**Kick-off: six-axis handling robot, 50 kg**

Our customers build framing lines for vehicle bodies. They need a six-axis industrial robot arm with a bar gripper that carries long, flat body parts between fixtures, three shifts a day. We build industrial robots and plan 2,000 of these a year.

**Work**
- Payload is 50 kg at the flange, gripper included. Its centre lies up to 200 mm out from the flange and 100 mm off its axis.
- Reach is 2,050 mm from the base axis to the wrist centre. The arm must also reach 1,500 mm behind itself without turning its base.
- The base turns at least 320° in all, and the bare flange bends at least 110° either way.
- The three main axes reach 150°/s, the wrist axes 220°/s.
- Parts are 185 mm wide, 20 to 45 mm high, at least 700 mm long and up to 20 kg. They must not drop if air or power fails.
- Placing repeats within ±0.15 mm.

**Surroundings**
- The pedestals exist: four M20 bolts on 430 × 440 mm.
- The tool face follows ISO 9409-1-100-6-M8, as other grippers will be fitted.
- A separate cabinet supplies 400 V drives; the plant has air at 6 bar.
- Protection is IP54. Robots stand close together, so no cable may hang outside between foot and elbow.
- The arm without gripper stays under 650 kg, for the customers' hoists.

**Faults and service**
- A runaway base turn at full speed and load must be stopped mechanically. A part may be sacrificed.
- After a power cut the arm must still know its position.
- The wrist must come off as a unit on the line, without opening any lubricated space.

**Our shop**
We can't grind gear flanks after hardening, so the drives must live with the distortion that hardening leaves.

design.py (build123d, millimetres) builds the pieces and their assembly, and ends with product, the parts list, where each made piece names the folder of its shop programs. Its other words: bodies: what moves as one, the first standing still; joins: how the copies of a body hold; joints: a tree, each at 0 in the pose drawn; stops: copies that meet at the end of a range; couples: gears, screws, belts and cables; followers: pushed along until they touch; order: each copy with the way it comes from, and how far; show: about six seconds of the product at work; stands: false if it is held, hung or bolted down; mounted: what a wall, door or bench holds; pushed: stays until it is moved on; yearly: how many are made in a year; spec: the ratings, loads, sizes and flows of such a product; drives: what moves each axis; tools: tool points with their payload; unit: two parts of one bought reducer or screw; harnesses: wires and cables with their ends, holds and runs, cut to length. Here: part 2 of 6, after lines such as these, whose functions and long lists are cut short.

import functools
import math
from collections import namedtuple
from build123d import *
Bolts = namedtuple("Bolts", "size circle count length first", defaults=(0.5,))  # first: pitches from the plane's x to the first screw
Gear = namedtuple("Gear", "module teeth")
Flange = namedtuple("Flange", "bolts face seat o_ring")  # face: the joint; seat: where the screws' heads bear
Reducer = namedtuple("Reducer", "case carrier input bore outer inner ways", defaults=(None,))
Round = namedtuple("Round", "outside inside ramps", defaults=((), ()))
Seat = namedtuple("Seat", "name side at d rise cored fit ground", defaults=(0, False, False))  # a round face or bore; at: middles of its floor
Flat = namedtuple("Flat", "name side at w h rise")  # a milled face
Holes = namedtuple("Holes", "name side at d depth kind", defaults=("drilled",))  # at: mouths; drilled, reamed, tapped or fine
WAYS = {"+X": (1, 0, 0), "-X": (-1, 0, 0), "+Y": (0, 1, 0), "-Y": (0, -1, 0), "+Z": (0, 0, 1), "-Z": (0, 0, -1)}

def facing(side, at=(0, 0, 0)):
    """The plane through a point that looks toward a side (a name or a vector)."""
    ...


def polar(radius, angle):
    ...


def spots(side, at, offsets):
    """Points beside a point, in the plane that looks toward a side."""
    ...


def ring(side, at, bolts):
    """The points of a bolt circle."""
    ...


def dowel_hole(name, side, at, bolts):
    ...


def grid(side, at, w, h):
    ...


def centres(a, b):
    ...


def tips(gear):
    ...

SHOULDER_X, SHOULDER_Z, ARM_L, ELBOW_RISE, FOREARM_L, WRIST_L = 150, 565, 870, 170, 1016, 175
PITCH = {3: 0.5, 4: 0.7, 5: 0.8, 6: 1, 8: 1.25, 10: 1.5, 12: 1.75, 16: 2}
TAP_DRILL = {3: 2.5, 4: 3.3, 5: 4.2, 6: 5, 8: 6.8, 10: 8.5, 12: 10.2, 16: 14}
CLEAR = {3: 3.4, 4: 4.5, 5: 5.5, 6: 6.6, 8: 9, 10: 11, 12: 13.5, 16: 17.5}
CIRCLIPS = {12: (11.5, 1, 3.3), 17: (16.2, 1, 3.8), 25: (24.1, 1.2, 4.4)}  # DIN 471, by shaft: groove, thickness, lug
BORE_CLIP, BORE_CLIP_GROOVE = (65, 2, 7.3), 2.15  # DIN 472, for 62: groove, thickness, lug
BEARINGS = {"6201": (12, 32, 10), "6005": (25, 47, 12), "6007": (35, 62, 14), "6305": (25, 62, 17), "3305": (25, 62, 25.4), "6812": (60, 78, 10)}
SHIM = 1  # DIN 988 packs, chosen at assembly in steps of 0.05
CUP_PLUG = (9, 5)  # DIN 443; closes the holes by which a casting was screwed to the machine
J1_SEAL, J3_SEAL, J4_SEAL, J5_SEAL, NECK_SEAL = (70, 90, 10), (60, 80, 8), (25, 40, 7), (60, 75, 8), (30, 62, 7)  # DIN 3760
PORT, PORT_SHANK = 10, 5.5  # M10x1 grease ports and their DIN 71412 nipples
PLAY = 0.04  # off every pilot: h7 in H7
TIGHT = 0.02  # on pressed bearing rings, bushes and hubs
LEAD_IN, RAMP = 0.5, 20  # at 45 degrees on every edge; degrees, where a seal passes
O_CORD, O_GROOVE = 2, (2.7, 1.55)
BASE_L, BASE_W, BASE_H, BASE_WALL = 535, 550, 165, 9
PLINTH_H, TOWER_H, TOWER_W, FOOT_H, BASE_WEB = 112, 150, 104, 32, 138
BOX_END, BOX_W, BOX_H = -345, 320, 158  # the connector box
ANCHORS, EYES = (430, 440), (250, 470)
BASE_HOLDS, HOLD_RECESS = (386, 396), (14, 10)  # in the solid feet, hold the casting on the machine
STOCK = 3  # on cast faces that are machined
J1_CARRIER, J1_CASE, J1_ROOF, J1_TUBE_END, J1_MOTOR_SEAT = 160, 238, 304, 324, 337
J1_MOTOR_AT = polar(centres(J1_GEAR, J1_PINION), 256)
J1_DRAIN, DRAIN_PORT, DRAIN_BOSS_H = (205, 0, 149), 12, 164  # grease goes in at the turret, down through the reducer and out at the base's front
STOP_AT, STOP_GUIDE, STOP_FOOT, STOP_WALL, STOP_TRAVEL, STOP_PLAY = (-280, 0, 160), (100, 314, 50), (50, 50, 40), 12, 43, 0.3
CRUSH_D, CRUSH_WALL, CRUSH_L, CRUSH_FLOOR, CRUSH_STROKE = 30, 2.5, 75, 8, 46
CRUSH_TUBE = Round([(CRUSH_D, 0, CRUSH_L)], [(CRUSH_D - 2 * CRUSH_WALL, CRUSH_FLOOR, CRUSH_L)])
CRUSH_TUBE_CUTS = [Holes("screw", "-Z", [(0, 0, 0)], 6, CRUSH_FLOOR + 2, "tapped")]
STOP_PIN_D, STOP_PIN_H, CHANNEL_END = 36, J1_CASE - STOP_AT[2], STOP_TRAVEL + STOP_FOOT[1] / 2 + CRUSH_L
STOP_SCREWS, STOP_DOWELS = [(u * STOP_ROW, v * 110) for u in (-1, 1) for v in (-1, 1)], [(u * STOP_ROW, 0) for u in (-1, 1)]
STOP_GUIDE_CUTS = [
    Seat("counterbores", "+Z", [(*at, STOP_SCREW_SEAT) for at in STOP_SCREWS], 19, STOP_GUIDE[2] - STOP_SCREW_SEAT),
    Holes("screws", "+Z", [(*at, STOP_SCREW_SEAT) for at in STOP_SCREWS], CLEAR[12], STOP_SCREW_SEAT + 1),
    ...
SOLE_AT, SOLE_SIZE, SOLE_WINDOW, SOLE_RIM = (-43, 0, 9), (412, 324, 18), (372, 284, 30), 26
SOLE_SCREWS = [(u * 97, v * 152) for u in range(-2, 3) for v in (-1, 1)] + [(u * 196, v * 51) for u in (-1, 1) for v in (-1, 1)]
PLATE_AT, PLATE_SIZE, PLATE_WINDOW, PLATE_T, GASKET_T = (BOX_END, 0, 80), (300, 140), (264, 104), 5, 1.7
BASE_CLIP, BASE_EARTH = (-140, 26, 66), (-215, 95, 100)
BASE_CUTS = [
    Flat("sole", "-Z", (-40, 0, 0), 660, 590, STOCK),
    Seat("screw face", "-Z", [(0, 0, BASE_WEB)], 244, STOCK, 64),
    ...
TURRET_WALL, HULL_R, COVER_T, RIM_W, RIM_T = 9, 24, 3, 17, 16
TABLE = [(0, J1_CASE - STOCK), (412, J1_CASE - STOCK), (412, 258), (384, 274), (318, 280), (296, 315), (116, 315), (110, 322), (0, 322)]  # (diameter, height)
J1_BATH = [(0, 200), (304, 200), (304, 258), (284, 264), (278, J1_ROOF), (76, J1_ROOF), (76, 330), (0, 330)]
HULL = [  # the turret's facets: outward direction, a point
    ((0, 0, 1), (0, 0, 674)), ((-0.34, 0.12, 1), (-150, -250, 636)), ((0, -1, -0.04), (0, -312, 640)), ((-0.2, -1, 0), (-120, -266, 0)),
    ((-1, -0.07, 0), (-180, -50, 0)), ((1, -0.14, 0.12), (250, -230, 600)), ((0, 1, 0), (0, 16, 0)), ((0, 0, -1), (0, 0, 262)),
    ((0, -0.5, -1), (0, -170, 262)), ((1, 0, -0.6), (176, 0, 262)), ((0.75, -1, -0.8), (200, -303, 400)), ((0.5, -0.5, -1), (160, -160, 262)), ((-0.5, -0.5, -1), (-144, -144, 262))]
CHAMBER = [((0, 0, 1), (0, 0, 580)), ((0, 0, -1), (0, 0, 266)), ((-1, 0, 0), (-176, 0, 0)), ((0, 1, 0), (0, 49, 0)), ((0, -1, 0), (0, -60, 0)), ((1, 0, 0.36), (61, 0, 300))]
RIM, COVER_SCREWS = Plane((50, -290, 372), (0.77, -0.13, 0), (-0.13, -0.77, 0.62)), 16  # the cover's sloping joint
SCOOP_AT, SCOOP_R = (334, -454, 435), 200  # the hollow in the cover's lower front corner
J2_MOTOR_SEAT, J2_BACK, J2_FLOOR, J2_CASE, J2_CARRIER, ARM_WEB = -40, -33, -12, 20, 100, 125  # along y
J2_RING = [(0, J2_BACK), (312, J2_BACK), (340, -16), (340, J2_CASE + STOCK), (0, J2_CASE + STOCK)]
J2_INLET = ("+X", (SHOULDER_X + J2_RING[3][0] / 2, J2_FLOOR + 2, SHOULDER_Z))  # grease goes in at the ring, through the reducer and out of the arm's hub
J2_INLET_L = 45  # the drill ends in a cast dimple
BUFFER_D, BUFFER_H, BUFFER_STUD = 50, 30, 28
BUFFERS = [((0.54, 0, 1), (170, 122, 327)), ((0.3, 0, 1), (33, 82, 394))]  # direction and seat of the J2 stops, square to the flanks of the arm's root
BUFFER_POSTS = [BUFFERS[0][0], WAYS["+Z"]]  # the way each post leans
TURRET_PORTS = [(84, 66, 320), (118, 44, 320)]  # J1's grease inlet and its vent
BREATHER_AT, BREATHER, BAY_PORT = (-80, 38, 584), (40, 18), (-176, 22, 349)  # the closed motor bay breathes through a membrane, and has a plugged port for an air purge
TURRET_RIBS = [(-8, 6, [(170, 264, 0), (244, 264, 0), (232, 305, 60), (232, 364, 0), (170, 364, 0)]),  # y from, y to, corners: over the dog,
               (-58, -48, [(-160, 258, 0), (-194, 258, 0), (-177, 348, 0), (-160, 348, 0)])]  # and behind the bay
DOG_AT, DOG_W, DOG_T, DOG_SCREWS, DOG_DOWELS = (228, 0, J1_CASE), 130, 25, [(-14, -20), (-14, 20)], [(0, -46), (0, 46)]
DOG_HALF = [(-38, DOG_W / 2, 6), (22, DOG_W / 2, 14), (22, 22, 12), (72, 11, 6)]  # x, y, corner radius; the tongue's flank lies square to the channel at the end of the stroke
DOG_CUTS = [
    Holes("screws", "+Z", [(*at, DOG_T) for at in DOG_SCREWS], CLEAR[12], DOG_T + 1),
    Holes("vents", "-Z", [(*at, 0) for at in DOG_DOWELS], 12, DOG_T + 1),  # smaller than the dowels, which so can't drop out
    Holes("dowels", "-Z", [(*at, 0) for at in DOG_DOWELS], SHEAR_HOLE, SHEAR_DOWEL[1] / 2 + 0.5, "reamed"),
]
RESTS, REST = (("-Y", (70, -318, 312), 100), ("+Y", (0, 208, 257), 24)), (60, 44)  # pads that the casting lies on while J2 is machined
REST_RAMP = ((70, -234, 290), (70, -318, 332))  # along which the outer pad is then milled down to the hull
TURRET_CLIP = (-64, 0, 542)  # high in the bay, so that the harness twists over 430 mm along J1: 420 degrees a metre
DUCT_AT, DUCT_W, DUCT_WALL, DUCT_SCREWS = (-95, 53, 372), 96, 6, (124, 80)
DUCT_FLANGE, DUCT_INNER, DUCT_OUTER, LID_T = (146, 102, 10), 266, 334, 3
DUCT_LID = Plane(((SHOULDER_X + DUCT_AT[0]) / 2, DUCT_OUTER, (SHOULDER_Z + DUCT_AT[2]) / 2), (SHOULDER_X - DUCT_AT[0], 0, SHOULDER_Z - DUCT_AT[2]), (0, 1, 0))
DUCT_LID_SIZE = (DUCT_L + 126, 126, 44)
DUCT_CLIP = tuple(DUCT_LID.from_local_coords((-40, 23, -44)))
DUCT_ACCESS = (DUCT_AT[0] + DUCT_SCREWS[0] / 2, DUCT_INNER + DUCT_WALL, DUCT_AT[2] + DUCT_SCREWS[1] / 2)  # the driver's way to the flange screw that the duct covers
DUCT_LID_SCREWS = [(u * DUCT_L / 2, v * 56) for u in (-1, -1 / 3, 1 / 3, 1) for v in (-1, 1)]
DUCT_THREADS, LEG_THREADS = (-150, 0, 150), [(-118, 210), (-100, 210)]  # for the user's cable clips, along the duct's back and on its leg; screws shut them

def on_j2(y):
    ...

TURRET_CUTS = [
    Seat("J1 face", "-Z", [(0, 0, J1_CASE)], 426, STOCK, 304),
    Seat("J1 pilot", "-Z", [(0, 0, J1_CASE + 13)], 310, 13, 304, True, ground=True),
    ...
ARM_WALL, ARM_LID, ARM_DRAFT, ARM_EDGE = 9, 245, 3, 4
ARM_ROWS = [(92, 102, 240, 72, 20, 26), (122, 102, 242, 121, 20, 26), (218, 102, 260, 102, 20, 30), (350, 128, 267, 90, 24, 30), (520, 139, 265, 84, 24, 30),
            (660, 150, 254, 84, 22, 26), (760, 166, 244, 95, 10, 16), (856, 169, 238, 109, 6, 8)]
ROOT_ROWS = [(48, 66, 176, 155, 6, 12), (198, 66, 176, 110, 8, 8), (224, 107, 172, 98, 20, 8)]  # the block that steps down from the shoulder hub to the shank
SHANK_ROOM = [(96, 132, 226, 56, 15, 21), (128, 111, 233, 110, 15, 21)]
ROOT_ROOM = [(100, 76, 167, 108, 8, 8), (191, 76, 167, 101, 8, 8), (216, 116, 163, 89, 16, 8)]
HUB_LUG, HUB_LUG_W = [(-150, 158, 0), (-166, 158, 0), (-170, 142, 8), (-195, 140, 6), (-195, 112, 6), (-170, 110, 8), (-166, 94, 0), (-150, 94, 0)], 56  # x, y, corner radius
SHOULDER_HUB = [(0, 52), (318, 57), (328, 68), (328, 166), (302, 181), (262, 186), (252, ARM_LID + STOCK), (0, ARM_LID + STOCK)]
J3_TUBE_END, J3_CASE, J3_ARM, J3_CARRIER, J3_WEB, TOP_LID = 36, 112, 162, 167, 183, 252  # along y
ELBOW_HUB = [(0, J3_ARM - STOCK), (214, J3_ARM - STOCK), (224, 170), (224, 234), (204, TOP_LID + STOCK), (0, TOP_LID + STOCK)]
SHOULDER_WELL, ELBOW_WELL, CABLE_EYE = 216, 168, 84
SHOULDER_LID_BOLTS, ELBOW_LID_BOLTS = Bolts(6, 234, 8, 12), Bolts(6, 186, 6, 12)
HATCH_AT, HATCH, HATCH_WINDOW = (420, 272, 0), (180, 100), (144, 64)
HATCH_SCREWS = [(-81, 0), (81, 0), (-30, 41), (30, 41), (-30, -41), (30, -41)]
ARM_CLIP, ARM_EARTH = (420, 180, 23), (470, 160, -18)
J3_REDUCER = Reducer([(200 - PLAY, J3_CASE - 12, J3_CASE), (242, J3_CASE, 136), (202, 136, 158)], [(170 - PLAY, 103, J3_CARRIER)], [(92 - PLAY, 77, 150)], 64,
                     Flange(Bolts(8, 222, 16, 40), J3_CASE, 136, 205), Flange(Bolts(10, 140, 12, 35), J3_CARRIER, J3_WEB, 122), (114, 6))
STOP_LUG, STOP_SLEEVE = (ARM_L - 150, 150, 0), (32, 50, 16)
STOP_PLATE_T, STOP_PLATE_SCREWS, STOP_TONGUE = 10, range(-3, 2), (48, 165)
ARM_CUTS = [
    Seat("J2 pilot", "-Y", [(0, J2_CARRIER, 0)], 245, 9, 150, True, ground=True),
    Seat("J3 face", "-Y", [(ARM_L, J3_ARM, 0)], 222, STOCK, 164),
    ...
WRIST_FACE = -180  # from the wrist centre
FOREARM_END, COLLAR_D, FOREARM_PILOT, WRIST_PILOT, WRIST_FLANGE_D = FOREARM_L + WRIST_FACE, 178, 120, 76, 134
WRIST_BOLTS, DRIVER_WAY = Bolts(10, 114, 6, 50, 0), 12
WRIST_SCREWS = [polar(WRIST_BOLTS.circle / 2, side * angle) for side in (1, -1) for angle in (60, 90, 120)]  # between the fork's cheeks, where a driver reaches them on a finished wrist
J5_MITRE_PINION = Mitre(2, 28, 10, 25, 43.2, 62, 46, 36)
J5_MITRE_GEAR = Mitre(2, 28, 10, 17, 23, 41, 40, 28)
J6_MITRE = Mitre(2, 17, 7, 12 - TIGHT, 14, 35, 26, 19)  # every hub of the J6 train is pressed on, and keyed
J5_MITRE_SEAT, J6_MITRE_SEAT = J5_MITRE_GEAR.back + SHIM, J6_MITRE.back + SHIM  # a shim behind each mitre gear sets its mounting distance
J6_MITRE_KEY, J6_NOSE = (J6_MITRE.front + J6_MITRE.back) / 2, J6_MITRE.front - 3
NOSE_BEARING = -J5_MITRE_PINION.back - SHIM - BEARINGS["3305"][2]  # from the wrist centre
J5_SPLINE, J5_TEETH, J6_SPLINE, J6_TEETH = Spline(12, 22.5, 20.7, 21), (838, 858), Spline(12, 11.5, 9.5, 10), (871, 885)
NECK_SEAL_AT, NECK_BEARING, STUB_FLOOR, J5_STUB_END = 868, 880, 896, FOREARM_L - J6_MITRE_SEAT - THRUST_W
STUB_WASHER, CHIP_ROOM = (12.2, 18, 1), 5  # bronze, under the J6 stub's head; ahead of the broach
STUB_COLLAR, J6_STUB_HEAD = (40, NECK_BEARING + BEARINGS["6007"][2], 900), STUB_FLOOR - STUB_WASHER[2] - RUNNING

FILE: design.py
J5_STUB = Round([(NECK_SEAL[0], J5_TEETH[0], NECK_BEARING - 1), (35 + TIGHT, NECK_BEARING - 1, STUB_COLLAR[1]), STUB_COLLAR, (32, STUB_COLLAR[2], FOREARM_L + NOSE_BEARING), (25, FOREARM_L + NOSE_BEARING, J5_STUB_END)],
                [(J5_SPLINE.bore, J5_TEETH[0], STUB_FLOOR), (16 - TIGHT, STUB_FLOOR, J5_STUB_END)], [(J5_TEETH[0], 27)])
J6_STUB = Round([(18, J6_TEETH[0], J6_STUB_HEAD), (12, J6_STUB_HEAD, FOREARM_L - J6_NOSE)], [(J6_SPLINE.bore, J6_TEETH[0], J6_TEETH[1] + 1 + CHIP_ROOM)])
J5_STUB_KEYS, J5_STUB_CLIPS = [FOREARM_L - 53], [FOREARM_L - J5_MITRE_PINION.front]
J6_STUB_KEYS, J6_STUB_CLIPS = [FOREARM_L - J6_MITRE_KEY], [FOREARM_L - J6_MITRE.front]

# ---------------------------------------------------------------- wrist, from the wrist centre

WRIST_NECK = [(WRIST_FLANGE_D, WRIST_FACE), (WRIST_FLANGE_D, -150), (93, -150), (92, -127), (84, -121), (84, -20), (0, -20)]
BARREL_D, BARREL_W, NECK_BLEND, FORK_BLEND = 116, 52, 6, 10
J5_CASE, J5_CARRIER, J5_END = -66, -49, -124  # along y
J5_REDUCER = Reducer([(138, J5_END, -86), (176, -86, J5_CASE), (136 - PLAY, J5_CASE, -55)], [(108 - PLAY, -118, J5_CARRIER)], [(30, -112, -J5_MITRE_SEAT), (17, -J5_MITRE_SEAT, -20.5)], 0,
                     Flange(Bolts(6, 158, 16, 30), J5_CASE, -86, 140), Flange(Bolts(8, 86, 8, 60), J5_CARRIER, -98, 99), (56, 8))  # the carrier's screws stand in the grease, so its O-ring lies outside them
J5_INPUT_KEY = -(J5_MITRE_GEAR.front + J5_MITRE_GEAR.back) / 2
J5_CAP = Round([(106, J5_END - 14, J5_END - 4), (134, J5_END - 4, J5_END), (108 - PLAY, J5_END, J5_END + 3)], [(96, J5_END - 2, J5_END + 3)])
J5_CAP_BOLTS, J5_CAP_RING = Bolts(4, 122, 6, 10), 111
J5_INLET, J5_OUTLET = (0, 0, J5_CAP.outside[0][1]), (BARREL_D / 2 - 4, 22, 0)  # grease goes in at the cap, through reducer and mitre gears, and out of the barrel
# The conduit is clipped along the J5 axis, so that one span takes up J5 and the next J6
STAY_AT, STAY_W, STAY_T, STAY_FOOT, STAY_REACH = (38, J5_INLET[2], -16), 26, 3, (-6, 20), 130
STAY_SCREWS, STAY_CLIP = [(-7, 0), (7, 0)], (0, STAY_FOOT[1], 10 - STAY_REACH)
J5_CAP_CUTS = [Holes("grease inlet", "-Z", [J5_INLET], PORT, 14, "fine"),
               Holes("stay screws", "-Z", [(STAY_AT[0], u - STAY_AT[2], STAY_AT[1]) for u, _ in STAY_SCREWS], 5, 8, "tapped")]
FORK_IN, FORK_H, FORK_END_W, FORK_RING_D, FORK_CHEEK_D = 54, 144, 152, 182, 130
FORK_FLOOR, FORK_LID, FORK_PLATE, J6_CASE, J6_CARRIER = 72, 102, 104, 125, 163
J5_SEAL_FLOOR, FORK_BEARING = FORK_IN + 2, FORK_FLOOR + STOCK - BEARINGS["6812"][2]  # the seal shuts the fork's bath, outside its bearing
CROSS_X, CROSS_TOP, CROSS_GEARS = 88, 76, (85, 97)
CROSS_GEAR, IDLER = Gear(2, 22), Gear(2, 29)
IDLER_AT = (CROSS_X / 2, math.sqrt(centres(CROSS_GEAR, IDLER) ** 2 - (CROSS_X / 2) ** 2))  # x, z
CROSS_BORE = [(32, J6_MITRE_SEAT, J6_MITRE_SEAT + 10), (27, J6_MITRE_SEAT + 10, CROSS_TOP - 10), (32, CROSS_TOP - 10, CROSS_TOP)]
TRUNNION_FACE = BARREL_W - 6  # sunk in the barrel, where the ramp that passes the J5 seal squeezes an O-ring into the corner, outside the screws
TRUNNION = Round([(38 - PLAY, J6_MITRE_SEAT, TRUNNION_FACE), (60 - PLAY, TRUNNION_FACE, CROSS_TOP)], CROSS_BORE, [(TRUNNION_FACE, 56)])  # slides in its bearing, as the reducer locates the fork
TRUNNION_RING, TRUNNION_RING_AT = 56, FORK_BEARING + BEARINGS["6812"][2] / 2  # seals that fit, and keeps the inner ring from creeping
TRUNNION_GROOVE = (60 - 2 * O_GROOVE[1], TRUNNION_RING_AT - O_GROOVE[0] / 2, TRUNNION_RING_AT + O_GROOVE[0] / 2)
SLEEVE = Round([(38 - PLAY, J6_MITRE_SEAT, FORK_FLOOR), (56, FORK_FLOOR, CROSS_TOP)], CROSS_BORE)
MITRE_ROOM, MITRE_BOSS = 43, 54  # cored round the second pair of mitre gears
TRUNNION_BOLTS, SLEEVE_BOLTS = Bolts(5, 48, 6, 40), Bolts(4, 47, 4, 12)
CROSS_SHAFT = Round([(12, J6_NOSE, CROSS_BORE[1][1]), (16, *CROSS_BORE[1][1:]), (12, CROSS_BORE[1][2], CROSS_GEARS[1] + 3)])
CROSS_SHAFT_KEYS, CROSS_SHAFT_CLIPS = (J6_MITRE_KEY, (CROSS_TOP + CROSS_GEARS[1]) / 2), (J6_MITRE.front - CIRCLIPS[12][1], CROSS_GEARS[1])
CROSS_GEAR_BLANK = Round([(18, CROSS_TOP, CROSS_TOP + 2), (24, CROSS_TOP + 2, CROSS_GEARS[0]), (tips(CROSS_GEAR), *CROSS_GEARS)], [(12 - TIGHT, CROSS_TOP, CROSS_GEARS[1])])
IDLER_BEARING = CROSS_GEARS[0] + 2
IDLER_BLANK = Round([(tips(IDLER), *CROSS_GEARS)], [(28, CROSS_GEARS[0], IDLER_BEARING), (32 - TIGHT, IDLER_BEARING, CROSS_GEARS[1])])
IDLER_AXLE = Round([(12 + 2 * TIGHT, FORK_IN + 1, FORK_FLOOR), (18, FORK_FLOOR, IDLER_BEARING), (12, IDLER_BEARING, CROSS_GEARS[1] + 3)])
FORK_LID_T, FORK_GASKET_T = 6, 0.8
FORK_LID_SCREWS = [polar(55, 100), polar(55, 153), polar(55, 207), polar(55, 260), (50, -58), (110, -58), (110, 58)]  # x, z
FORK_PORTS = [(46, FORK_LID + FORK_GASKET_T + FORK_LID_T, -14), (-30, FORK_LID + FORK_GASKET_T + FORK_LID_T, 10)]
J6_REDUCER = Reducer([(112 - PLAY, J6_CASE - 5, J6_CASE), (146, J6_CASE, 146), (114, 146, 159)], [(90 - PLAY, J6_CASE, J6_CARRIER)],
                     [(12, CROSS_X + J6_NOSE, CROSS_X + J6_MITRE_SEAT), (20, CROSS_X + J6_MITRE_SEAT, 148)], 0,
                     Flange(Bolts(6, 130, 8, 30), J6_CASE, 146, 115), Flange(Bolts(6, 78, 12, 16), J6_CARRIER, WRIST_L - 7, 55), (36, 6))
J6_INLET, J6_OUTLET = (FORK_PLATE + 8, -FORK_END_W / 2, 12), (J6_CARRIER - 8, J6_CARRIER)  # grease goes in at the fork, past the mitre gears, and out of the carrier's middle
TOOL_BOLTS, TOOL_PILOT, TOOL_DOWEL = Bolts(8, 100, 6, 16), 63, 8  # ISO 9409-1-100-6-M8
TOOL_FLANGE = Round([(125, J6_CARRIER - 2, WRIST_L)], [(90, J6_CARRIER - 2, J6_CARRIER), (40, J6_CARRIER, WRIST_L - 6), (TOOL_PILOT, WRIST_L - 6, WRIST_L)])
TOOL_FLANGE_CUTS = [
    Seat("counterbores", "+Z", ring("+Z", (0, 0, J6_REDUCER.inner.seat), J6_REDUCER.inner.bolts), 11, WRIST_L - J6_REDUCER.inner.seat),
    Holes("carrier screws", "+Z", ring("+Z", (0, 0, J6_REDUCER.inner.seat), J6_REDUCER.inner.bolts), CLEAR[6], 6),
    Holes("tool screws", "+Z", ring("+Z", (0, 0, WRIST_L), TOOL_BOLTS), 8, 17, "tapped"),
    Holes("tool dowel", "+Z", [(TOOL_BOLTS.circle / 2, 0, WRIST_L)], TOOL_DOWEL, 8, "reamed"),
    dowel_hole("carrier", "+Z", (0, 0, WRIST_L), J6_REDUCER.inner.bolts)._replace(depth=WRIST_L - J6_CARRIER + 1),
]
WRIST_CORE, SCREW_FACE_W = 54, 6
WRIST_BORE = [(WRIST_PILOT + 2 * O_GROOVE[0], WRIST_FACE, WRIST_FACE + O_GROOVE[1]), (WRIST_PILOT, WRIST_FACE + O_GROOVE[1], WRIST_FACE + 8),
              (64, WRIST_FACE + 8, NECK_SEAL_AT - FOREARM_L - 1), (62, NECK_SEAL_AT - FOREARM_L - 1, -J5_MITRE_PINION.back), (59.5, -J5_MITRE_PINION.back, -55)]  # the mitre pinion just passes the shoulder
NOSE_GROOVE = (BORE_CLIP[0], NOSE_BEARING - SHIM - BORE_CLIP[1], NOSE_BEARING - SHIM - BORE_CLIP[1] + BORE_CLIP_GROOVE)
WRIST_CUTS = [
    Seat("reducer face", "-Y", [(0, -BARREL_W, 0)], BARREL_D + 6, STOCK + 2, 64),
    Seat("carrier pilot", "-Y", [(0, J5_CARRIER, 0)], 108, BARREL_W + J5_CARRIER, 64, True),
    Seat("barrel face", "+Y", [(0, BARREL_W, 0)], BARREL_D + 6, STOCK + 2, 32),
    Seat("trunnion seat", "+Y", [(0, TRUNNION_FACE, 0)], J5_SEAL[0] + 0.1, BARREL_W - TRUNNION_FACE, 32, True),
    Seat("trunnion bore", "+Y", [(0, 28, 0)], 38, TRUNNION_FACE - 28, 32, True),
    Holes("carrier screws", "-Y", ring("+Y", (0, J5_CARRIER, 0), J5_REDUCER.inner.bolts), 8, 13, "tapped"),
    Holes("trunnion screws", "+Y", ring("+Y", (0, TRUNNION_FACE, 0), TRUNNION_BOLTS), 5, 15, "tapped"),
    dowel_hole("carrier", "-Y", (0, J5_CARRIER, 0), J5_REDUCER.inner.bolts),
    Holes("flange screws", "-X", spots("+X", (WRIST_FACE, 0, 0), WRIST_SCREWS), CLEAR[WRIST_BOLTS.size], 32),
    dowel_hole("flange", "-X", (WRIST_FACE, 0, 0), WRIST_BOLTS),
    Seat("plug seat", "+X", [J5_OUTLET], 16, 5),
    Holes("grease outlet", "+X", [J5_OUTLET], PORT, 24, "fine"),
]
FORK_CUTS = [
    Seat("J6 pilot", "+X", [(J6_CASE - 5.5, 0, 0)], 112, 5.5, MITRE_ROOM, True),
    Flat("lid face", "+Y", (28, FORK_LID, 0), 220, 166, STOCK),
    Seat("bearing bore", "+Y", [(0, FORK_BEARING, 0)], 78 - TIGHT, BEARINGS["6812"][2], 70, True),
    Seat("seal bore", "+Y", [(0, J5_SEAL_FLOOR, 0)], J5_SEAL[1], FORK_BEARING - J5_SEAL_FLOOR, 70, True),
    Seat("sleeve face", "+Y", [(CROSS_X, FORK_FLOOR, 0)], 58, STOCK, 32),
    Seat("sleeve bore", "+Y", [(CROSS_X, 29, 0)], 38, FORK_FLOOR - 29, 32, True),
    Seat("idler face", "+Y", [(IDLER_AT[0], FORK_FLOOR, IDLER_AT[1])], 20, STOCK),
    Seat("J5 face", "-Y", [(0, J5_CASE, 0)], FORK_RING_D + 4, STOCK, 130),
    Seat("J5 pilot", "-Y", [(0, 1 - FORK_IN, 0)], 136, 1 - FORK_IN - J5_CASE, 130, True),
    Holes("idler axle", "+Y", [(IDLER_AT[0], FORK_FLOOR, IDLER_AT[1])], 12, FORK_FLOOR - FORK_IN + 2, "reamed"),
    Holes("sleeve screws", "+Y", ring("+Y", (CROSS_X, FORK_FLOOR, 0), SLEEVE_BOLTS), 4, 9.5, "tapped"),
    Holes("lid screws", "+Y", [(x, FORK_LID, z) for x, z in FORK_LID_SCREWS], 5, 11, "tapped"),
    Holes("J5 case screws", "-Y", ring("+Y", (0, J5_CASE, 0), J5_REDUCER.outer.bolts), 6, 14, "tapped"),
    Holes("J6 case screws", "+X", ring("+X", (J6_CASE, 0, 0), J6_REDUCER.outer.bolts), 6, 11, "tapped"),
    dowel_hole("J5 case", "-Y", (0, J5_CASE, 0), J5_REDUCER.outer.bolts),
    dowel_hole("J6 case", "+X", (J6_CASE, 0, 0), J6_REDUCER.outer.bolts),
    Holes("grease inlet", "-Y", [J6_INLET], PORT, 9, "fine"),
    Holes("grease way", "-Y", [J6_INLET], 6, FORK_END_W / 2 - 10),
]

# ---------------------------------------------------------------- gripper, from the tool flange, z up

ADAPTER, ADAPTER_SCREWS, ADAPTER_SPIGOT, ADAPTER_WEB = (280, 130, 15), (220, 40), 4, 6
BEAM_L, BEAM_W, BEAM_CAP_T, SLOT_PITCH = 800, 80, 4, 40
SLOT_W, SLOT_LIP, SLOT_ROOM, SLOT_DEPTH, SLOT_NUT_T = 8.2, 4.5, 20, 12.2, 6.4  # 80 x 80 profile, slot 8
STATIONS, STATION_PLATE, STATION_SCREWS, SPACER = (-240, 240), (230, 310, 8), (190, SLOT_PITCH), (30, BEAM_W, 12)
STATION_CLIPS = [(-90, 100), (90, 100)]
STATION_CUTS = [Holes("clip screws", "+Z", [(*at, STATION_PLATE[2]) for at in STATION_CLIPS], 6, STATION_PLATE[2] + 2, "tapped")]
BEAM_TOP = -ADAPTER[2]
BEAM_UNDER = BEAM_TOP - BEAM_W
ADAPTER_CUTS = [
    Seat("counterbores", "-Z", ring("+Z", (0, 0, -ADAPTER_WEB), TOOL_BOLTS), 15, ADAPTER[2] - ADAPTER_WEB),
    Holes("flange screws", "+Z", ring("+Z", (0, 0, 0), TOOL_BOLTS), CLEAR[8], ADAPTER[2] + 1),
    Holes("beam screws", "+Z", grid("+Z", (0, 0, 0), *ADAPTER_SCREWS), CLEAR[8], ADAPTER[2] + 1),
    Holes("dowel", "+Z", [(TOOL_BOLTS.circle / 2, 0, 0)], TOOL_DOWEL, 9, "reamed"),
]
GRIPPER, GRIPPER_SCREWS, GRIPPER_PORTS = (116, 190, 56), (64, 150), [(-58, y, -42) for y in (45, -45)]
JAW, JAW_AT, JAW_STROKE, JAW_RODS = (GRIPPER[0], 16, 44), 124, 15, [(40, 20), (-14, 16)]  # the end plate; x and diameter of its piston rod and its rack
JAW_SCREWS, BAR_SCREWS = [(JAW_AT, -GRIPPER[2] / 2 + v) for v in (-12, 12)], [(114, -132), (114, -162)]  # y, z
# A claw at each end of a jaw reaches under the work and carries it: y, z, corner radius
CLAW, CLAW_T = [(112, -6, 4), (138, -6, 6), (146, -60, 30), (126, -190, 12), (80, -190, 2), (80, -183, 2), (88, -178, 4), (106, -178, 2), (106, -112, 10), (122, -68, 12), (112, -52, 6)], 8
JAW_BAR, JAW_BAR_AT = (GRIPPER[0], 55, 12), (0, 120, -147)
JAW_BAR_CUTS = [Holes("claw screws", side, [(WAYS[side][0] * JAW_BAR[0] / 2, z - JAW_BAR_AT[2], JAW_BAR[2] / 2) for _, z in BAR_SCREWS], 6, 14, "tapped") for side in ("-X", "+X")]
JAW_PAD = (JAW_BAR[0] - 6, JAW_BAR[1] - 6, 3)
# A twin-rod cylinder between the stations presses the work down on the claws.
PRESSER, PRESSER_X, PRESSER_SCREWS, PRESSER_PORTS = (64, 25, 115), -58, [(0, -20), (0, -80)], [(32, 0, -28), (32, 0, -98)]
PRESSER_RODS, PRESSER_ROD_D, PRESSER_TRAVEL, PRESSER_PLATE, PRESSER_PAD = [(-15, 0), (15, 0)], 10, (-12, 28), (62, 23, 12), (60, 21, 3)
HANGER_W, HANGER_T, HANGER_FOOT, HANGER_DROP, HANGER_TOP = 56, 5, (-34, 62), 106, 12
HANGER_CUTS = [Holes("cylinder screws", "+Y", [(x, HANGER_FOOT[1], z - HANGER_TOP) for x, z in PRESSER_SCREWS], 5, HANGER_T + 2, "tapped")]
THROTTLE_MOUTH, THROTTLE_SHANK = (24, 0, 12), 7  # elbow flow controls, M10x1
VALVE_PLATE_AT, VALVE_PLATE, VALVE_PLATE_SCREWS = (230, 0, BEAM_TOP), (160, 200, 10), (130, SLOT_PITCH)
VALVE_PLATE_OFF, VALVE_CLIP, VALVE_AT = (0, -30), (-18, -118), (0, 35)
VALVE, VALVE_SCREWS, FITTING_D, FITTING_H = (100, 70, 53), [(-40, 0), (40, 0)], 13, 12
VALVE_INLET, VALVE_SOCKET, VALVE_SENSOR = (-28, -35, 12), (4, -35, 15), (-50, 0, 30)
VALVE_OUTLETS = [[(x, 35, z) for z in (18, 38)] for x in (-34, 0, 34)]  # a pair for each cylinder; one valve works both stations, the other the presser
SENSOR_X, SENSOR_W, SENSOR_T, SENSOR_FOOT, SENSOR_DROP, SENSOR_AT = 56, 42, 5, (-34, 126), 200, 188  # the sensor looks across just above the claws' ledges
SLOT_SCREWS, SENSOR_D, SENSOR_NOSE, SENSOR_BACK = [(0, -SLOT_PITCH / 2), (0, SLOT_PITCH / 2)], 12, 13, 36


# ================================================================ features that many pieces share

def rounded_outline(corners):
    """A closed outline through corners (u, v, radius)."""
    with BuildSketch() as outline:
        with BuildLine():
            Polyline(*[c[:2] for c in corners], close=True)
        make_face()
        for u, v, radius in corners:
            if radius:
                fillet(outline.vertices().sort_by_distance((u, v, 0))[0], radius)
    face = outline.face()
    return face if face.normal_at().Z > 0 else -face


def spin(outline, on=Plane.XY, mode=Mode.ADD, blend=0):
    """Revolves an outline of (diameter, height) about a plane's normal; blend rounds its corners where there is room."""
    corners = []
    for before, (d, z), after in zip(outline[-1:] + outline[:-1], outline, outline[1:] + outline[:1]):
        room = min(math.hypot((d - e) / 2, z - h) for e, h in (before, after))
        corners.append((d / 2, z, min(blend, 0.4 * room) if d else 0))
    half = Plane(on.origin, on.x_dir, -on.y_dir) * rounded_outline(corners)
    revolve(half, Axis(on.origin, on.z_dir), mode=mode)


def prism(face, on, start, end, mode=Mode.ADD, taper=0):
    """Extrudes a face along a plane's normal, from one height to another."""
    extrude(on.offset(start) * face, abs(end - start), on.z_dir * math.copysign(1, end - start), taper=taper, mode=mode)


def plate_outline(w, h, r=0, at=(0, 0)):
    return rounded_outline([(at[0] + u * w / 2, at[1] + v * h / 2, r) for u, v in ((1, 1), (-1, 1), (-1, -1), (1, -1))])


def slot_outline(length, width):
    with BuildSketch() as outline:
        SlotOverall(length, width)
    return outline.face()


def polygon_outline(across_flats, sides):
    with BuildSketch() as outline:
        RegularPolygon(across_flats / 2, sides, major_radius=False, rotation=180 / sides)
    return outline.face()


def inset(face, by):
    return Face(face.outer_wire().offset_2d(-by))


def post(side, points, d, start, end, mode=Mode.ADD):
    """Cylinders at points, from one height to another along a side."""
    add([Solid.make_cylinder(d / 2, end - start, facing(side, at).offset(start)) for at in points], mode=mode)


def pierce(points, d, start, end):
    """Plain holes along z."""
    post("+Z", [(*at[:2], 0) for at in points], d, start, end, Mode.SUBTRACT)


def faceted(facets, radius, grow=0):
    """The body inside a set of facets, its edges rounded; grow moves its whole skin outward."""
    with BuildPart(mode=Mode.PRIVATE) as body:
        Box(3000, 3000, 3000)
        for way, at in facets:
            split(bisect_by=Plane(at, z_dir=way).offset(grow), keep=Keep.BOTTOM)
        fillet(body.edges(), radius + grow)
    return body.part


def between(shape, side, low, high):
    """What lies of a shape between two heights along a side."""
    return shape.split(facing(side).offset(low), Keep.TOP).split(facing(side).offset(high), Keep.BOTTOM)


def pitch_of(holes):
    return 1 if holes.kind == "fine" else PITCH[holes.d]


def pilot_of(holes):
    """Diameter and depth of the drill that goes before the tap or reamer."""
    if holes.kind == "drilled":
        return holes.d, holes.depth
    if holes.kind == "reamed":
        return holes.d - 0.2 if holes.d <= 13 else math.ceil(2 * holes.d) / 2 - 0.5, holes.depth + 1
    return holes.d - 1 if holes.kind == "fine" else TAP_DRILL[holes.d], holes.depth + 2 * pitch_of(holes)


def machine(cuts):
    """Takes the machined faces, bores and holes out of the piece that is being built."""
    for cut in cuts:
        if isinstance(cut, Flat):
            prism(plate_outline(cut.w, cut.h, 21), facing(cut.side, cut.at), 0, cut.rise + 0.5, Mode.SUBTRACT)
        elif isinstance(cut, Seat) and cut.fit:
            mouth = cut.d + 2 * LEAD_IN
            spin([(0, 0), (cut.d, 0), (cut.d, cut.rise - LEAD_IN), (mouth, cut.rise), (0, cut.rise)], facing(cut.side, cut.at[0]), Mode.SUBTRACT)
        elif isinstance(cut, Seat):
            post(cut.side, cut.at, cut.d, 0, cut.rise + 0.5, Mode.SUBTRACT)
        else:
            post(cut.side, cut.at, cut.d, -cut.depth, 0.5, Mode.SUBTRACT)
            if cut.kind != "drilled":
                d, depth = pilot_of(cut)
                post(cut.side, cut.at, d, -depth, 0, Mode.SUBTRACT)


def groove(floor, start, end, d, on=Plane.XY):
    """A ring groove in a shaft or bore of diameter d."""
    rim = d + math.copysign(1, d - floor)
    spin([(floor, start), (rim, start), (rim, end), (floor, end)], on, Mode.SUBTRACT)


def stepped(steps, inward, ramps=()):
    """The (diameter, height) line of a row of steps, with a lead-in or a ramp on each edge."""
    line, sign = [], -1 if inward else 1
    for k, (d, start, end) in enumerate(steps):
        edges = {z: (low, round((d - low) / 2 / math.tan(math.radians(RAMP)), 1)) for z, low in ramps}
        (first, rise), (final, fall) = (edges.get(z, (d - 2 * sign * LEAD_IN, LEAD_IN)) for z in (start, end))
        free_start = k == 0 or sign * (d - steps[k - 1][0]) > 2 * LEAD_IN
        free_end = k == len(steps) - 1 or sign * (d - steps[k + 1][0]) > 2 * LEAD_IN
        line += [(first, start), (d, start + rise)] if free_start else [(d, start)]
        line += [(d, end - fall), (final, end)] if free_end else [(d, end)]
    return list(dict.fromkeys(line))


def lines_of(piece):
    """The outer and the inner line of a round piece; a blind bore ends on the axis."""
    start, end = piece.outside[0][1], piece.outside[-1][2]
    outer, inner = stepped(piece.outside, False, piece.ramps), stepped(piece.inside, True)
    if not inner:
        return outer, [(0, start), (0, end)]
    if inner[0][1] > start:
        inner = [(0, start), (0, inner[0][1]), (inner[1][0], inner[0][1])] + inner[2:]
    if inner[-1][1] < end:
        inner = inner[:-2] + [(inner[-2][0], inner[-1][1]), (0, inner[-1][1]), (0, end)]
    return outer, inner


def turn(piece):
    outer, inner = lines_of(piece)
    spin(outer + inner[::-1])


def lid(outline, thickness, screws, size):
    """A flat lid with its screw holes."""
    prism(outline, Plane.XY, 0, thickness)
    pierce(screws, CLEAR[size], 0, thickness)


def along(wire, count):
    """Points at even steps round a wire, from its lower left corner."""
    start = wire.param_at_point(min(wire.vertices(), key=lambda corner: 2 * corner.X + corner.Y))
    return sorted(tuple(wire.position_at((start + (k + 0.5) / count) % 1)) for k in range(count))

# ================================================================ base

def base_block(inward):
    """Plinth, corner towers, cone and connector box; inward gives the room under them."""
    with BuildPart(mode=Mode.PRIVATE) as block:
        bottom = -STOCK - inward
        prism(plate_outline(BASE_L - 2 * inward, BASE_W - 2 * inward, 30 - inward), Plane.XY, bottom, (PLINTH_H - inward) if inward else TOWER_H, taper=2)
        fillet(block.edges().group_by(Axis.Z)[-1], 5)
        if not inward:
            for side, span, start in (("+X", BASE_W, 0), ("-Y", BASE_L, -BASE_W)):
                half = span / 2 - TOWER_W - 6
                trough = rounded_outline([(-half, PLINTH_H, 8), (half, PLINTH_H, 8), (half + 8, TOWER_H + 5, 0), (-half - 8, TOWER_H + 5, 0)])
                prism(trough, facing(side), start, BASE_W, Mode.SUBTRACT)
        spin([(0, 90), (412, 90), (344, BASE_WEB - STOCK), (0, BASE_WEB - STOCK)] if inward else [(0, 100), (446, 100), (376, BASE_H + STOCK), (0, BASE_H + STOCK)])
        half, top = BOX_W / 2 - inward, BOX_H - inward
        box = rounded_outline([(-half - 5, bottom, 0), (half + 5, bottom, 0), (half, top, 14 - inward), (-half, top, 14 - inward)])
        prism(box, facing("+X"), BOX_END + 2.2 * inward, -150 if inward else -90)
    return block.part


@functools.cache
def base_skin():
    with BuildPart(mode=Mode.PRIVATE) as skin:
        add(base_block(0))
        for at in grid("+Z", (0, 0, 0), *ANCHORS):
            prism(plate_outline(80, 80, 24, at), Plane.XY, TOWER_H + 1, FOOT_H + STOCK, Mode.SUBTRACT, taper=2)
        prism(plate_outline(STOP_GUIDE[0] + 10, BOX_W, 6, STOP_AT), Plane.XY, BOX_H - 16, STOP_AT[2] + STOCK, taper=2)
        prism(plate_outline(40, 34, 8, (J1_DRAIN[0] - 19, 0)), Plane.XY, PLINTH_H, DRAIN_BOSS_H, taper=1.5)
        spin([(0, J1_CARRIER + STOCK), (252, J1_CARRIER + STOCK), (256, BASE_H + 8), (0, BASE_H + 8)], mode=Mode.SUBTRACT)
    return skin.part


@functools.cache
def base_room():
    floor = SOLE_AT[2] - STOCK
    with BuildPart(mode=Mode.PRIVATE) as room:
        add(base_block(BASE_WALL))
        for x, y, _ in grid("+Z", (0, 0, 0), BASE_L, BASE_W):
            prism(plate_outline(2 * TOWER_W, 2 * TOWER_W, 30, (x, y)), Plane.XY, -20, TOWER_H, Mode.SUBTRACT)
            rib = rounded_outline([(128, BASE_H, 0), (128, 100, 20), (250, 20, 0), (260, 20, 0), (260, BASE_H, 0)])
            prism(rib, Plane((0, 0, 0), (x, y, 0), (y, -x, 0)), -5, 5, Mode.SUBTRACT)
        post("+Z", grid("+Z", (0, 0, PLINTH_H), *EYES), 28, -33, 0, Mode.SUBTRACT)
        post("+Z", [BASE_CLIP, BASE_EARTH], 22, 0, 80, Mode.SUBTRACT)
        post("+Z", spots("+Z", STOP_AT, STOP_SCREWS + STOP_DOWELS), 32, -31, 0, Mode.SUBTRACT)
        prism(plate_outline(2 * BASE_L, 2 * BASE_W), Plane.XY, floor, floor + BASE_WALL, Mode.SUBTRACT)
        prism(plate_outline(SOLE_SIZE[0] + 16, SOLE_SIZE[1] + 24, 24, SOLE_AT), Plane.XY, floor, SOLE_RIM, Mode.SUBTRACT)
        prism(plate_outline(*SOLE_WINDOW, SOLE_AT), Plane.XY, floor, SOLE_RIM)
        prism(plate_outline(*PLATE_WINDOW, 10), facing("+X", PLATE_AT), -1, 30)
        post("+Z", [(0, 0, 0)], 64, 120, J1_CARRIER + STOCK)
    return room.part


@functools.cache
def base_casting():
    return base_skin() - base_room()


def make_base():
    with BuildPart() as base:
        add(base_casting())
        machine(BASE_CUTS)
        d, depth = HOLD_RECESS
        for at in grid("+Z", (0, 0, depth - STOCK), *BASE_HOLDS):  # the drill's point
            spin([(0, 0), (d, 0), (0, 0.3 * d)], Plane(at), Mode.SUBTRACT)
    return base.part


def make_sole_plate():
    with BuildPart() as plate:
        lid(plate_outline(*SOLE_SIZE), LID_T, SOLE_SCREWS, 6)
    return plate.part


def make_sole_gasket():
    with BuildPart() as gasket:
        lid(plate_outline(*SOLE_SIZE), math.ceil(GASKET_T), SOLE_SCREWS, 6)
        prism(plate_outline(*SOLE_WINDOW), Plane.XY, 0, math.ceil(GASKET_T), Mode.SUBTRACT)
    return gasket.part


STOP_CHANNEL = (STOP_FOOT[0] + STOP_PLAY, 2 * CHANNEL_END, 9.5)
STOP_SLOT = (STOP_PIN_D + 2 * (STOP_TRAVEL + CRUSH_STROKE), STOP_PIN_D + 1)


def guide_casting():
    with BuildPart(mode=Mode.PRIVATE) as guide:
        prism(plate_outline(*STOP_GUIDE[:2], 12), Plane.XY, -STOCK, STOP_GUIDE[2], taper=1.5)
        prism(inset(plate_outline(*STOP_CHANNEL), 2), Plane.XY, -STOCK, STOP_FOOT[2] - 2, Mode.SUBTRACT, taper=2)
    return guide.part


def make_stop_guide():
    with BuildPart() as guide:
        add(guide_casting())
        split(bisect_by=Plane.XY)
        prism(plate_outline(*STOP_CHANNEL), Plane.XY, 0, STOP_FOOT[2] + STOP_PLAY, Mode.SUBTRACT)
        prism(Rot(0, 0, 90) * slot_outline(*STOP_SLOT), Plane.XY, 0, STOP_GUIDE[2], Mode.SUBTRACT)
        machine(STOP_GUIDE_CUTS)
    return guide.part


def make_stop_pin():
    with BuildPart() as pin:
        prism(plate_outline(*STOP_FOOT[:2]), Plane.XY, 0, STOP_FOOT[2])
        post("+Z", [(0, 0, 0)], STOP_PIN_D, STOP_FOOT[2], STOP_PIN_H)
        chamfer(pin.edges().group_by(Axis.Z)[-1], LEAD_IN)
    return pin.part


def make_crush_tube():
    with BuildPart() as tube:
        turn(CRUSH_TUBE)
        machine(CRUSH_TUBE_CUTS)
    return tube.part


# ================================================================ turret

@functools.cache
def hull(grow):
    return faceted(HULL, HULL_R, grow)


@functools.cache
def rim_outline(grow):
    """Where the hull meets the cover's sloping joint, in that plane."""
    return RIM.to_local_coords(hull(grow).split(RIM, Keep.BOTTOM).faces().filter_by(RIM)[0])


@functools.cache
def cover_screws():
    return [at[:2] for at in along(rim_outline(RIM_W / 2 + 1).outer_wire(), COVER_SCREWS)]


def turret_cuts():
    return TURRET_CUTS + [Holes("cover screws", tuple(RIM.z_dir), [tuple(RIM.from_local_coords((*at, 0))) for at in cover_screws()], 5, 11, "tapped")]


def buffer_post(lean, way, at):
    reach = (at[2] - 262) * Vector(lean).length
    with BuildPart(mode=Mode.PRIVATE) as boss:
        spin([(0, -reach), (36, -reach), (58, 20 - reach), (BUFFER_D + 2, 12), (0, 12)], facing(lean, at), blend=1)
        split(bisect_by=facing(way, at), keep=Keep.BOTTOM)
    return boss.part


@functools.cache
def turret_casting():
    motor, shoulder, duct = facing("+Z", (*J1_MOTOR_AT, 0)), facing("+Y", on_j2(0)), facing("+Y", DUCT_AT)
    with BuildPart(mode=Mode.PRIVATE) as turret:
        add(hull(0))
        split(bisect_by=RIM, keep=Keep.BOTTOM)
        prism(rim_outline(RIM_W), RIM, -RIM_T, 0)
        for side, at, depth in RESTS:
            prism(plate_outline(*REST, 6), facing(side, at), -depth, 0)
        for start, end, corners in TURRET_RIBS:
            prism(rounded_outline(corners), facing("-Y"), -start, -end)
        add(faceted(CHAMBER, HULL_R))
        post("+Z", [BREATHER_AT], 21, -28, 0)
        post("+Z", [BREATHER_AT], 12, -24, -12, Mode.SUBTRACT)
        add([hull(-TURRET_WALL), faceted(CHAMBER, HULL_R, -TURRET_WALL)], mode=Mode.SUBTRACT)
        spin(TABLE, blend=5)
        spin(J2_RING, shoulder, blend=2)
        prism(rounded_outline([(12, 300, 0), (12, 455, 0), (-20, 455, 10), (-120, 300, 0)]), facing("+X"), 70, 80)  # gusset
        spin([(0, 246), (70, 246), (102, 260), (102, 310), (0, 310)], motor, blend=8)
        prism(plate_outline(176, 176, 24), motor, J1_ROOF + 4, J1_MOTOR_SEAT + STOCK)
        prism(plate_outline(176, 176, 24), shoulder, J2_MOTOR_SEAT - STOCK, J2_BACK)
        prism(plate_outline(*DUCT_FLANGE[:2], 12), duct, -20, STOCK)
        prism(plate_outline(80, DOG_W, 14, (DOG_AT[0] - 18, DOG_AT[1])), Plane.XY, J1_CASE - STOCK, 270)
        add([buffer_post(lean, *seat) for lean, seat in zip(BUFFER_POSTS, BUFFERS)])
        post("+Z", TURRET_PORTS, 22, -8, 0)
        post("+Y", [TURRET_CLIP], 22, 0, 44)
        spin(J1_BATH, mode=Mode.SUBTRACT, blend=4)
        spin([(0, 268), (84, 268), (84, 345), (0, 345)], motor, Mode.SUBTRACT, blend=2)
        prism(plate_outline(86, 46, 22, (-20, 0)), Plane(motor.origin, motor.origin, motor.z_dir), 255, 270, Mode.SUBTRACT)
        spin([(0, -50), (108, -50), (108, J2_FLOOR), (278, J2_FLOOR), (278, 30), (0, 30)], shoulder, Mode.SUBTRACT, blend=2)
        post("+Y", [(J2_INLET[1][0] - J2_INLET_L, J2_FLOOR, SHOULDER_Z)], 22, -5, 1, Mode.SUBTRACT)
        prism(plate_outline(DUCT_W - 2 * DUCT_WALL, DUCT_W - 2 * DUCT_WALL, 14), duct, -22, 5, Mode.SUBTRACT)
    return turret.part


def make_turret():
    (x, near, low), (_, far, high) = REST_RAMP
    with BuildPart() as turret:
        add(turret_casting())
        prism(rounded_outline([(near, low, 0), (far, high, 0), (far, low, 0)]), facing("+X"), x - REST[0] / 2, x + REST[0] / 2, Mode.SUBTRACT)
        machine(turret_cuts())
    return turret.part


def cover_form(grow):
    """The hull with its scoop, above the sloping joint and seen from it."""
    return RIM.to_local_coords(hull(grow) - Pos(SCOOP_AT) * Solid.make_sphere(SCOOP_R - grow)).split(Plane.XY)


def make_turret_cover():
    """Built on its flange; it covers the J1 and J2 motors."""
    with BuildPart() as cover:
        add(cover_form(0))
        prism(rim_outline(RIM_W), Plane.XY, 0, COVER_T)
        fillet(cover.faces().filter_by(Plane.XY).sort_by(Axis.Z)[-1].inner_wires()[0].edges(), 1.5)
        add(cover_form(-COVER_T), mode=Mode.SUBTRACT)
        pierce(cover_screws(), CLEAR[5], 0, COVER_T)
    return cover.part


DUCT_CUTS = [
    Flat("flange face", "-Y", DUCT_AT, 166, 120, STOCK),
    Flat("lid face", "+Y", tuple(DUCT_LID.origin), 420, 370, STOCK),
    Holes("flange screws", "-Y", grid("+Y", DUCT_AT, *DUCT_SCREWS), CLEAR[8], DUCT_FLANGE[2] + 1),
    Holes("lid screws", "+Y", [tuple(DUCT_LID.from_local_coords((*at, 0))) for at in DUCT_LID_SCREWS], 5, 11, "tapped"),
    Holes("clip screw", "+Y", [DUCT_CLIP], 6, 14, "tapped"),
    Holes("driver way", "+Y", [DUCT_ACCESS], CUP_PLUG[0], DUCT_WALL + 1, "reamed"),
    Holes("equipment threads", tuple(-DUCT_LID.y_dir), [tuple(DUCT_LID.from_local_coords((u, -DUCT_LID_SIZE[1] / 2, (DUCT_INNER - DUCT_OUTER) / 2))) for u in DUCT_THREADS], 5, DUCT_WALL + 2, "tapped"),
    Holes("equipment threads", "+Z", [(*at, DUCT_AT[2] + DUCT_W / 2) for at in LEG_THREADS], 5, DUCT_WALL + 2, "tapped"),
]


@functools.cache
def duct_casting():
    start, (length, width, corner), depth = facing("+Y", DUCT_AT), DUCT_LID_SIZE, DUCT_OUTER - DUCT_INNER
    with BuildPart(mode=Mode.PRIVATE) as duct:
        prism(plate_outline(length, width, corner), DUCT_LID, -depth, STOCK)
        fillet(duct.edges().group_by(Axis.Y)[0], 10)
        prism(plate_outline(DUCT_W, DUCT_W, 20), start, 0, DUCT_INNER - DUCT_AT[1] + 12)
        prism(plate_outline(*DUCT_FLANGE[:2], 12), start, -STOCK, DUCT_FLANGE[2])
        post("+Y", [on_j2(DUCT_INNER)], CABLE_EYE + 2 * DUCT_WALL, -16, 2)
        prism(plate_outline(length - 2 * DUCT_WALL, width - 2 * DUCT_WALL, corner - DUCT_WALL), DUCT_LID, DUCT_WALL - depth, -16, Mode.SUBTRACT)
        prism(plate_outline(length - 28, width - 28, corner - 14), DUCT_LID, -17, STOCK, Mode.SUBTRACT)
        prism(plate_outline(DUCT_W - 2 * DUCT_WALL, DUCT_W - 2 * DUCT_WALL, 14), start, -STOCK, DUCT_INNER - DUCT_AT[1] + 13, Mode.SUBTRACT)
        spin([(0, -17), (CABLE_EYE, -17), (CABLE_EYE, 2), (CABLE_EYE + 10, 7), (0, 7)], facing("+Y", on_j2(DUCT_INNER)), Mode.SUBTRACT)
        post("+Y", [DUCT_CLIP], 20, -20, 0)
    return duct.part


def make_cable_duct():
    with BuildPart() as duct:
        add(duct_casting())
        machine(DUCT_CUTS)
    return duct.part


def make_duct_lid():
    with BuildPart() as plate:
        lid(plate_outline(*DUCT_LID_SIZE), LID_T, DUCT_LID_SCREWS, 5)
    return plate.part


def dog_outline():
    return rounded_outline(DOG_HALF + [(x, -y, radius) for x, y, radius in DOG_HALF[::-1]])


def make_stop_dog():
    drill, depth = pilot_of(DOG_CUTS[-1])
    with BuildPart() as dog:
        prism(dog_outline(), Plane.XY, 0, DOG_T)
        machine(DOG_CUTS)
        for at in DOG_DOWELS:
            spin([(0, depth), (drill, depth), (0, depth + 0.3 * drill)], facing("+Z", (*at, 0)), Mode.SUBTRACT)  # the drill's point
    return dog.part


# ================================================================ lower arm

def arm_section(y0, y1, half, inner, outer):
    """Its flanks are drafted from a ridge at the parting, z = 0."""
    ridge = half * math.tan(math.radians(ARM_DRAFT)) / 2
    upper = [(y1 - ridge, half - outer), (y1 - ridge - outer, half), (y0 + ridge + inner, half), (y0 + ridge, half - inner)]
    return rounded_outline([(y1 + ridge, 0, 0), *[(y, z, ARM_EDGE) for y, z in upper], (y0 - ridge, 0, 0), *[(y, -z, ARM_EDGE) for y, z in upper[::-1]]])


def arm_loft(rows):
    loft([facing("+X", (x, 0, 0)) * arm_section(*section) for x, *section in rows], ruled=True)


@functools.cache
def arm_skin():
    with BuildPart(mode=Mode.PRIVATE) as skin:
        arm_loft(ARM_ROWS)
        arm_loft(ROOT_ROWS)
        spin(SHOULDER_HUB, facing("+Y"), blend=2)
        spin(ELBOW_HUB, facing("+Y", (ARM_L, 0, 0)), blend=2)
        prism(slot_outline(*HATCH), facing("+Y", HATCH_AT), -20, STOCK)
        for end in (-HUB_LUG_W / 2, HUB_LUG_W / 2):
            prism(rounded_outline(HUB_LUG), Plane.XY, 0, end, taper=2)
        lug, foot, length = STOP_SLEEVE
        spin([(0, -18), (foot + 12, -18), (foot, 0), (lug, 0), (lug, length), (0, length + 1)], facing("-Y", STOP_LUG), blend=1)
    return skin.part


@functools.cache
def arm_room():
    shoulder, elbow = facing("+Y"), facing("+Y", (ARM_L, 0, 0))
    with BuildPart(mode=Mode.PRIVATE) as room:
        arm_loft(SHANK_ROOM + [(x, y0 + ARM_WALL, y1 - ARM_WALL, half - ARM_WALL, max(inner - 5, 6), max(outer - 5, 6)) for x, y0, y1, half, inner, outer in ARM_ROWS[2:]])
        arm_loft(ROOT_ROOM)
        post("+Y", [(0, 0, 0)], 312, 40, ARM_WEB + STOCK, Mode.SUBTRACT)
        post("+Y", [(ARM_L, 0, 0)], 200, 150, J3_WEB + STOCK, Mode.SUBTRACT)
        post("+Y", [ARM_CLIP, ARM_EARTH], 22, -60, 0, Mode.SUBTRACT)
        prism(slot_outline(*HATCH), facing("+Y", HATCH_AT), -18, 0, Mode.SUBTRACT)
        spin([(0, ARM_WEB + STOCK), (304, ARM_WEB + STOCK), (304, 162), (290, 170), (240, 176), (234, 222), (SHOULDER_WELL, 228), (SHOULDER_WELL, 262), (0, 262)], shoulder)
        post("+Y", [(ARM_L, 0, 0)], ELBOW_WELL, J3_WEB + STOCK, 262)
        spin([(0, 150), (164, 150), (164, J3_CARRIER - STOCK), (54, J3_CARRIER - STOCK), (54, 190), (0, 190)], elbow)
        prism(slot_outline(*HATCH_WINDOW), facing("+Y", HATCH_AT), -30, 10)
    return room.part


@functools.cache
def arm_recess():
    """The room in the shoulder hub into which the J2 reducer reaches."""
    with BuildPart(mode=Mode.PRIVATE) as recess:
        spin([(0, 40), (292, 40), (292, 91), (239, 91), (239, J2_CARRIER - STOCK), (150, J2_CARRIER - STOCK), (130, 112), (0, 112)], facing("+Y"), blend=2)
    return recess.part


@functools.cache
def arm_casting():
    return arm_skin() - arm_room() - arm_recess()


def make_lower_arm():
    with BuildPart() as arm:
        add(arm_casting())
        machine(ARM_CUTS)
    return arm.part


def stop_plate_screws():
    return [ring("+Z", (0, 0, 0), J3_REDUCER.outer.bolts)[k] for k in STOP_PLATE_SCREWS]


def stop_plate_outline():
    (rim, *_), (neck, *_) = J3_REDUCER.case[1:]
    (width, reach), (x, y, _) = STOP_TONGUE, stop_plate_screws()[2]
    with BuildSketch() as outline:
        Circle(rim / 2)
        add(rounded_outline([(0, 0, 0), (*polar(rim, -52), 0), (*polar(rim, 52), 0)]), mode=Mode.INTERSECT)
        add(plate_outline(reach, width, 6, (reach / 2, 0)))
        Circle(neck / 2 + 1, mode=Mode.SUBTRACT)
    return Rot(0, 0, math.degrees(math.atan2(y, x))) * outline.face()


def make_stop_plate():
    with BuildPart() as plate:
        lid(stop_plate_outline(), STOP_PLATE_T, stop_plate_screws(), 8)
    return plate.part


def round_lid(d, bolts):
    post("+Z", [(0, 0, 0)], d, 0, LID_T)
    pierce(ring("+Z", (0, 0, 0), bolts), CLEAR[bolts.size], 0, LID_T)


def make_shoulder_lid():
    with BuildPart() as plate:
        round_lid(SHOULDER_LID_BOLTS.circle + 18, SHOULDER_LID_BOLTS)
        pierce([(0, 0)], CABLE_EYE + 6, 0, LID_T)
    return plate.part


def make_elbow_lid():
    with BuildPart() as plate:
        round_lid(ELBOW_LID_BOLTS.circle + 18, ELBOW_LID_BOLTS)
    return plate.part


def make_arm_hatch():
    with BuildPart() as plate:
        lid(slot_outline(*HATCH), LID_T, HATCH_SCREWS, 6)
    return plate.part
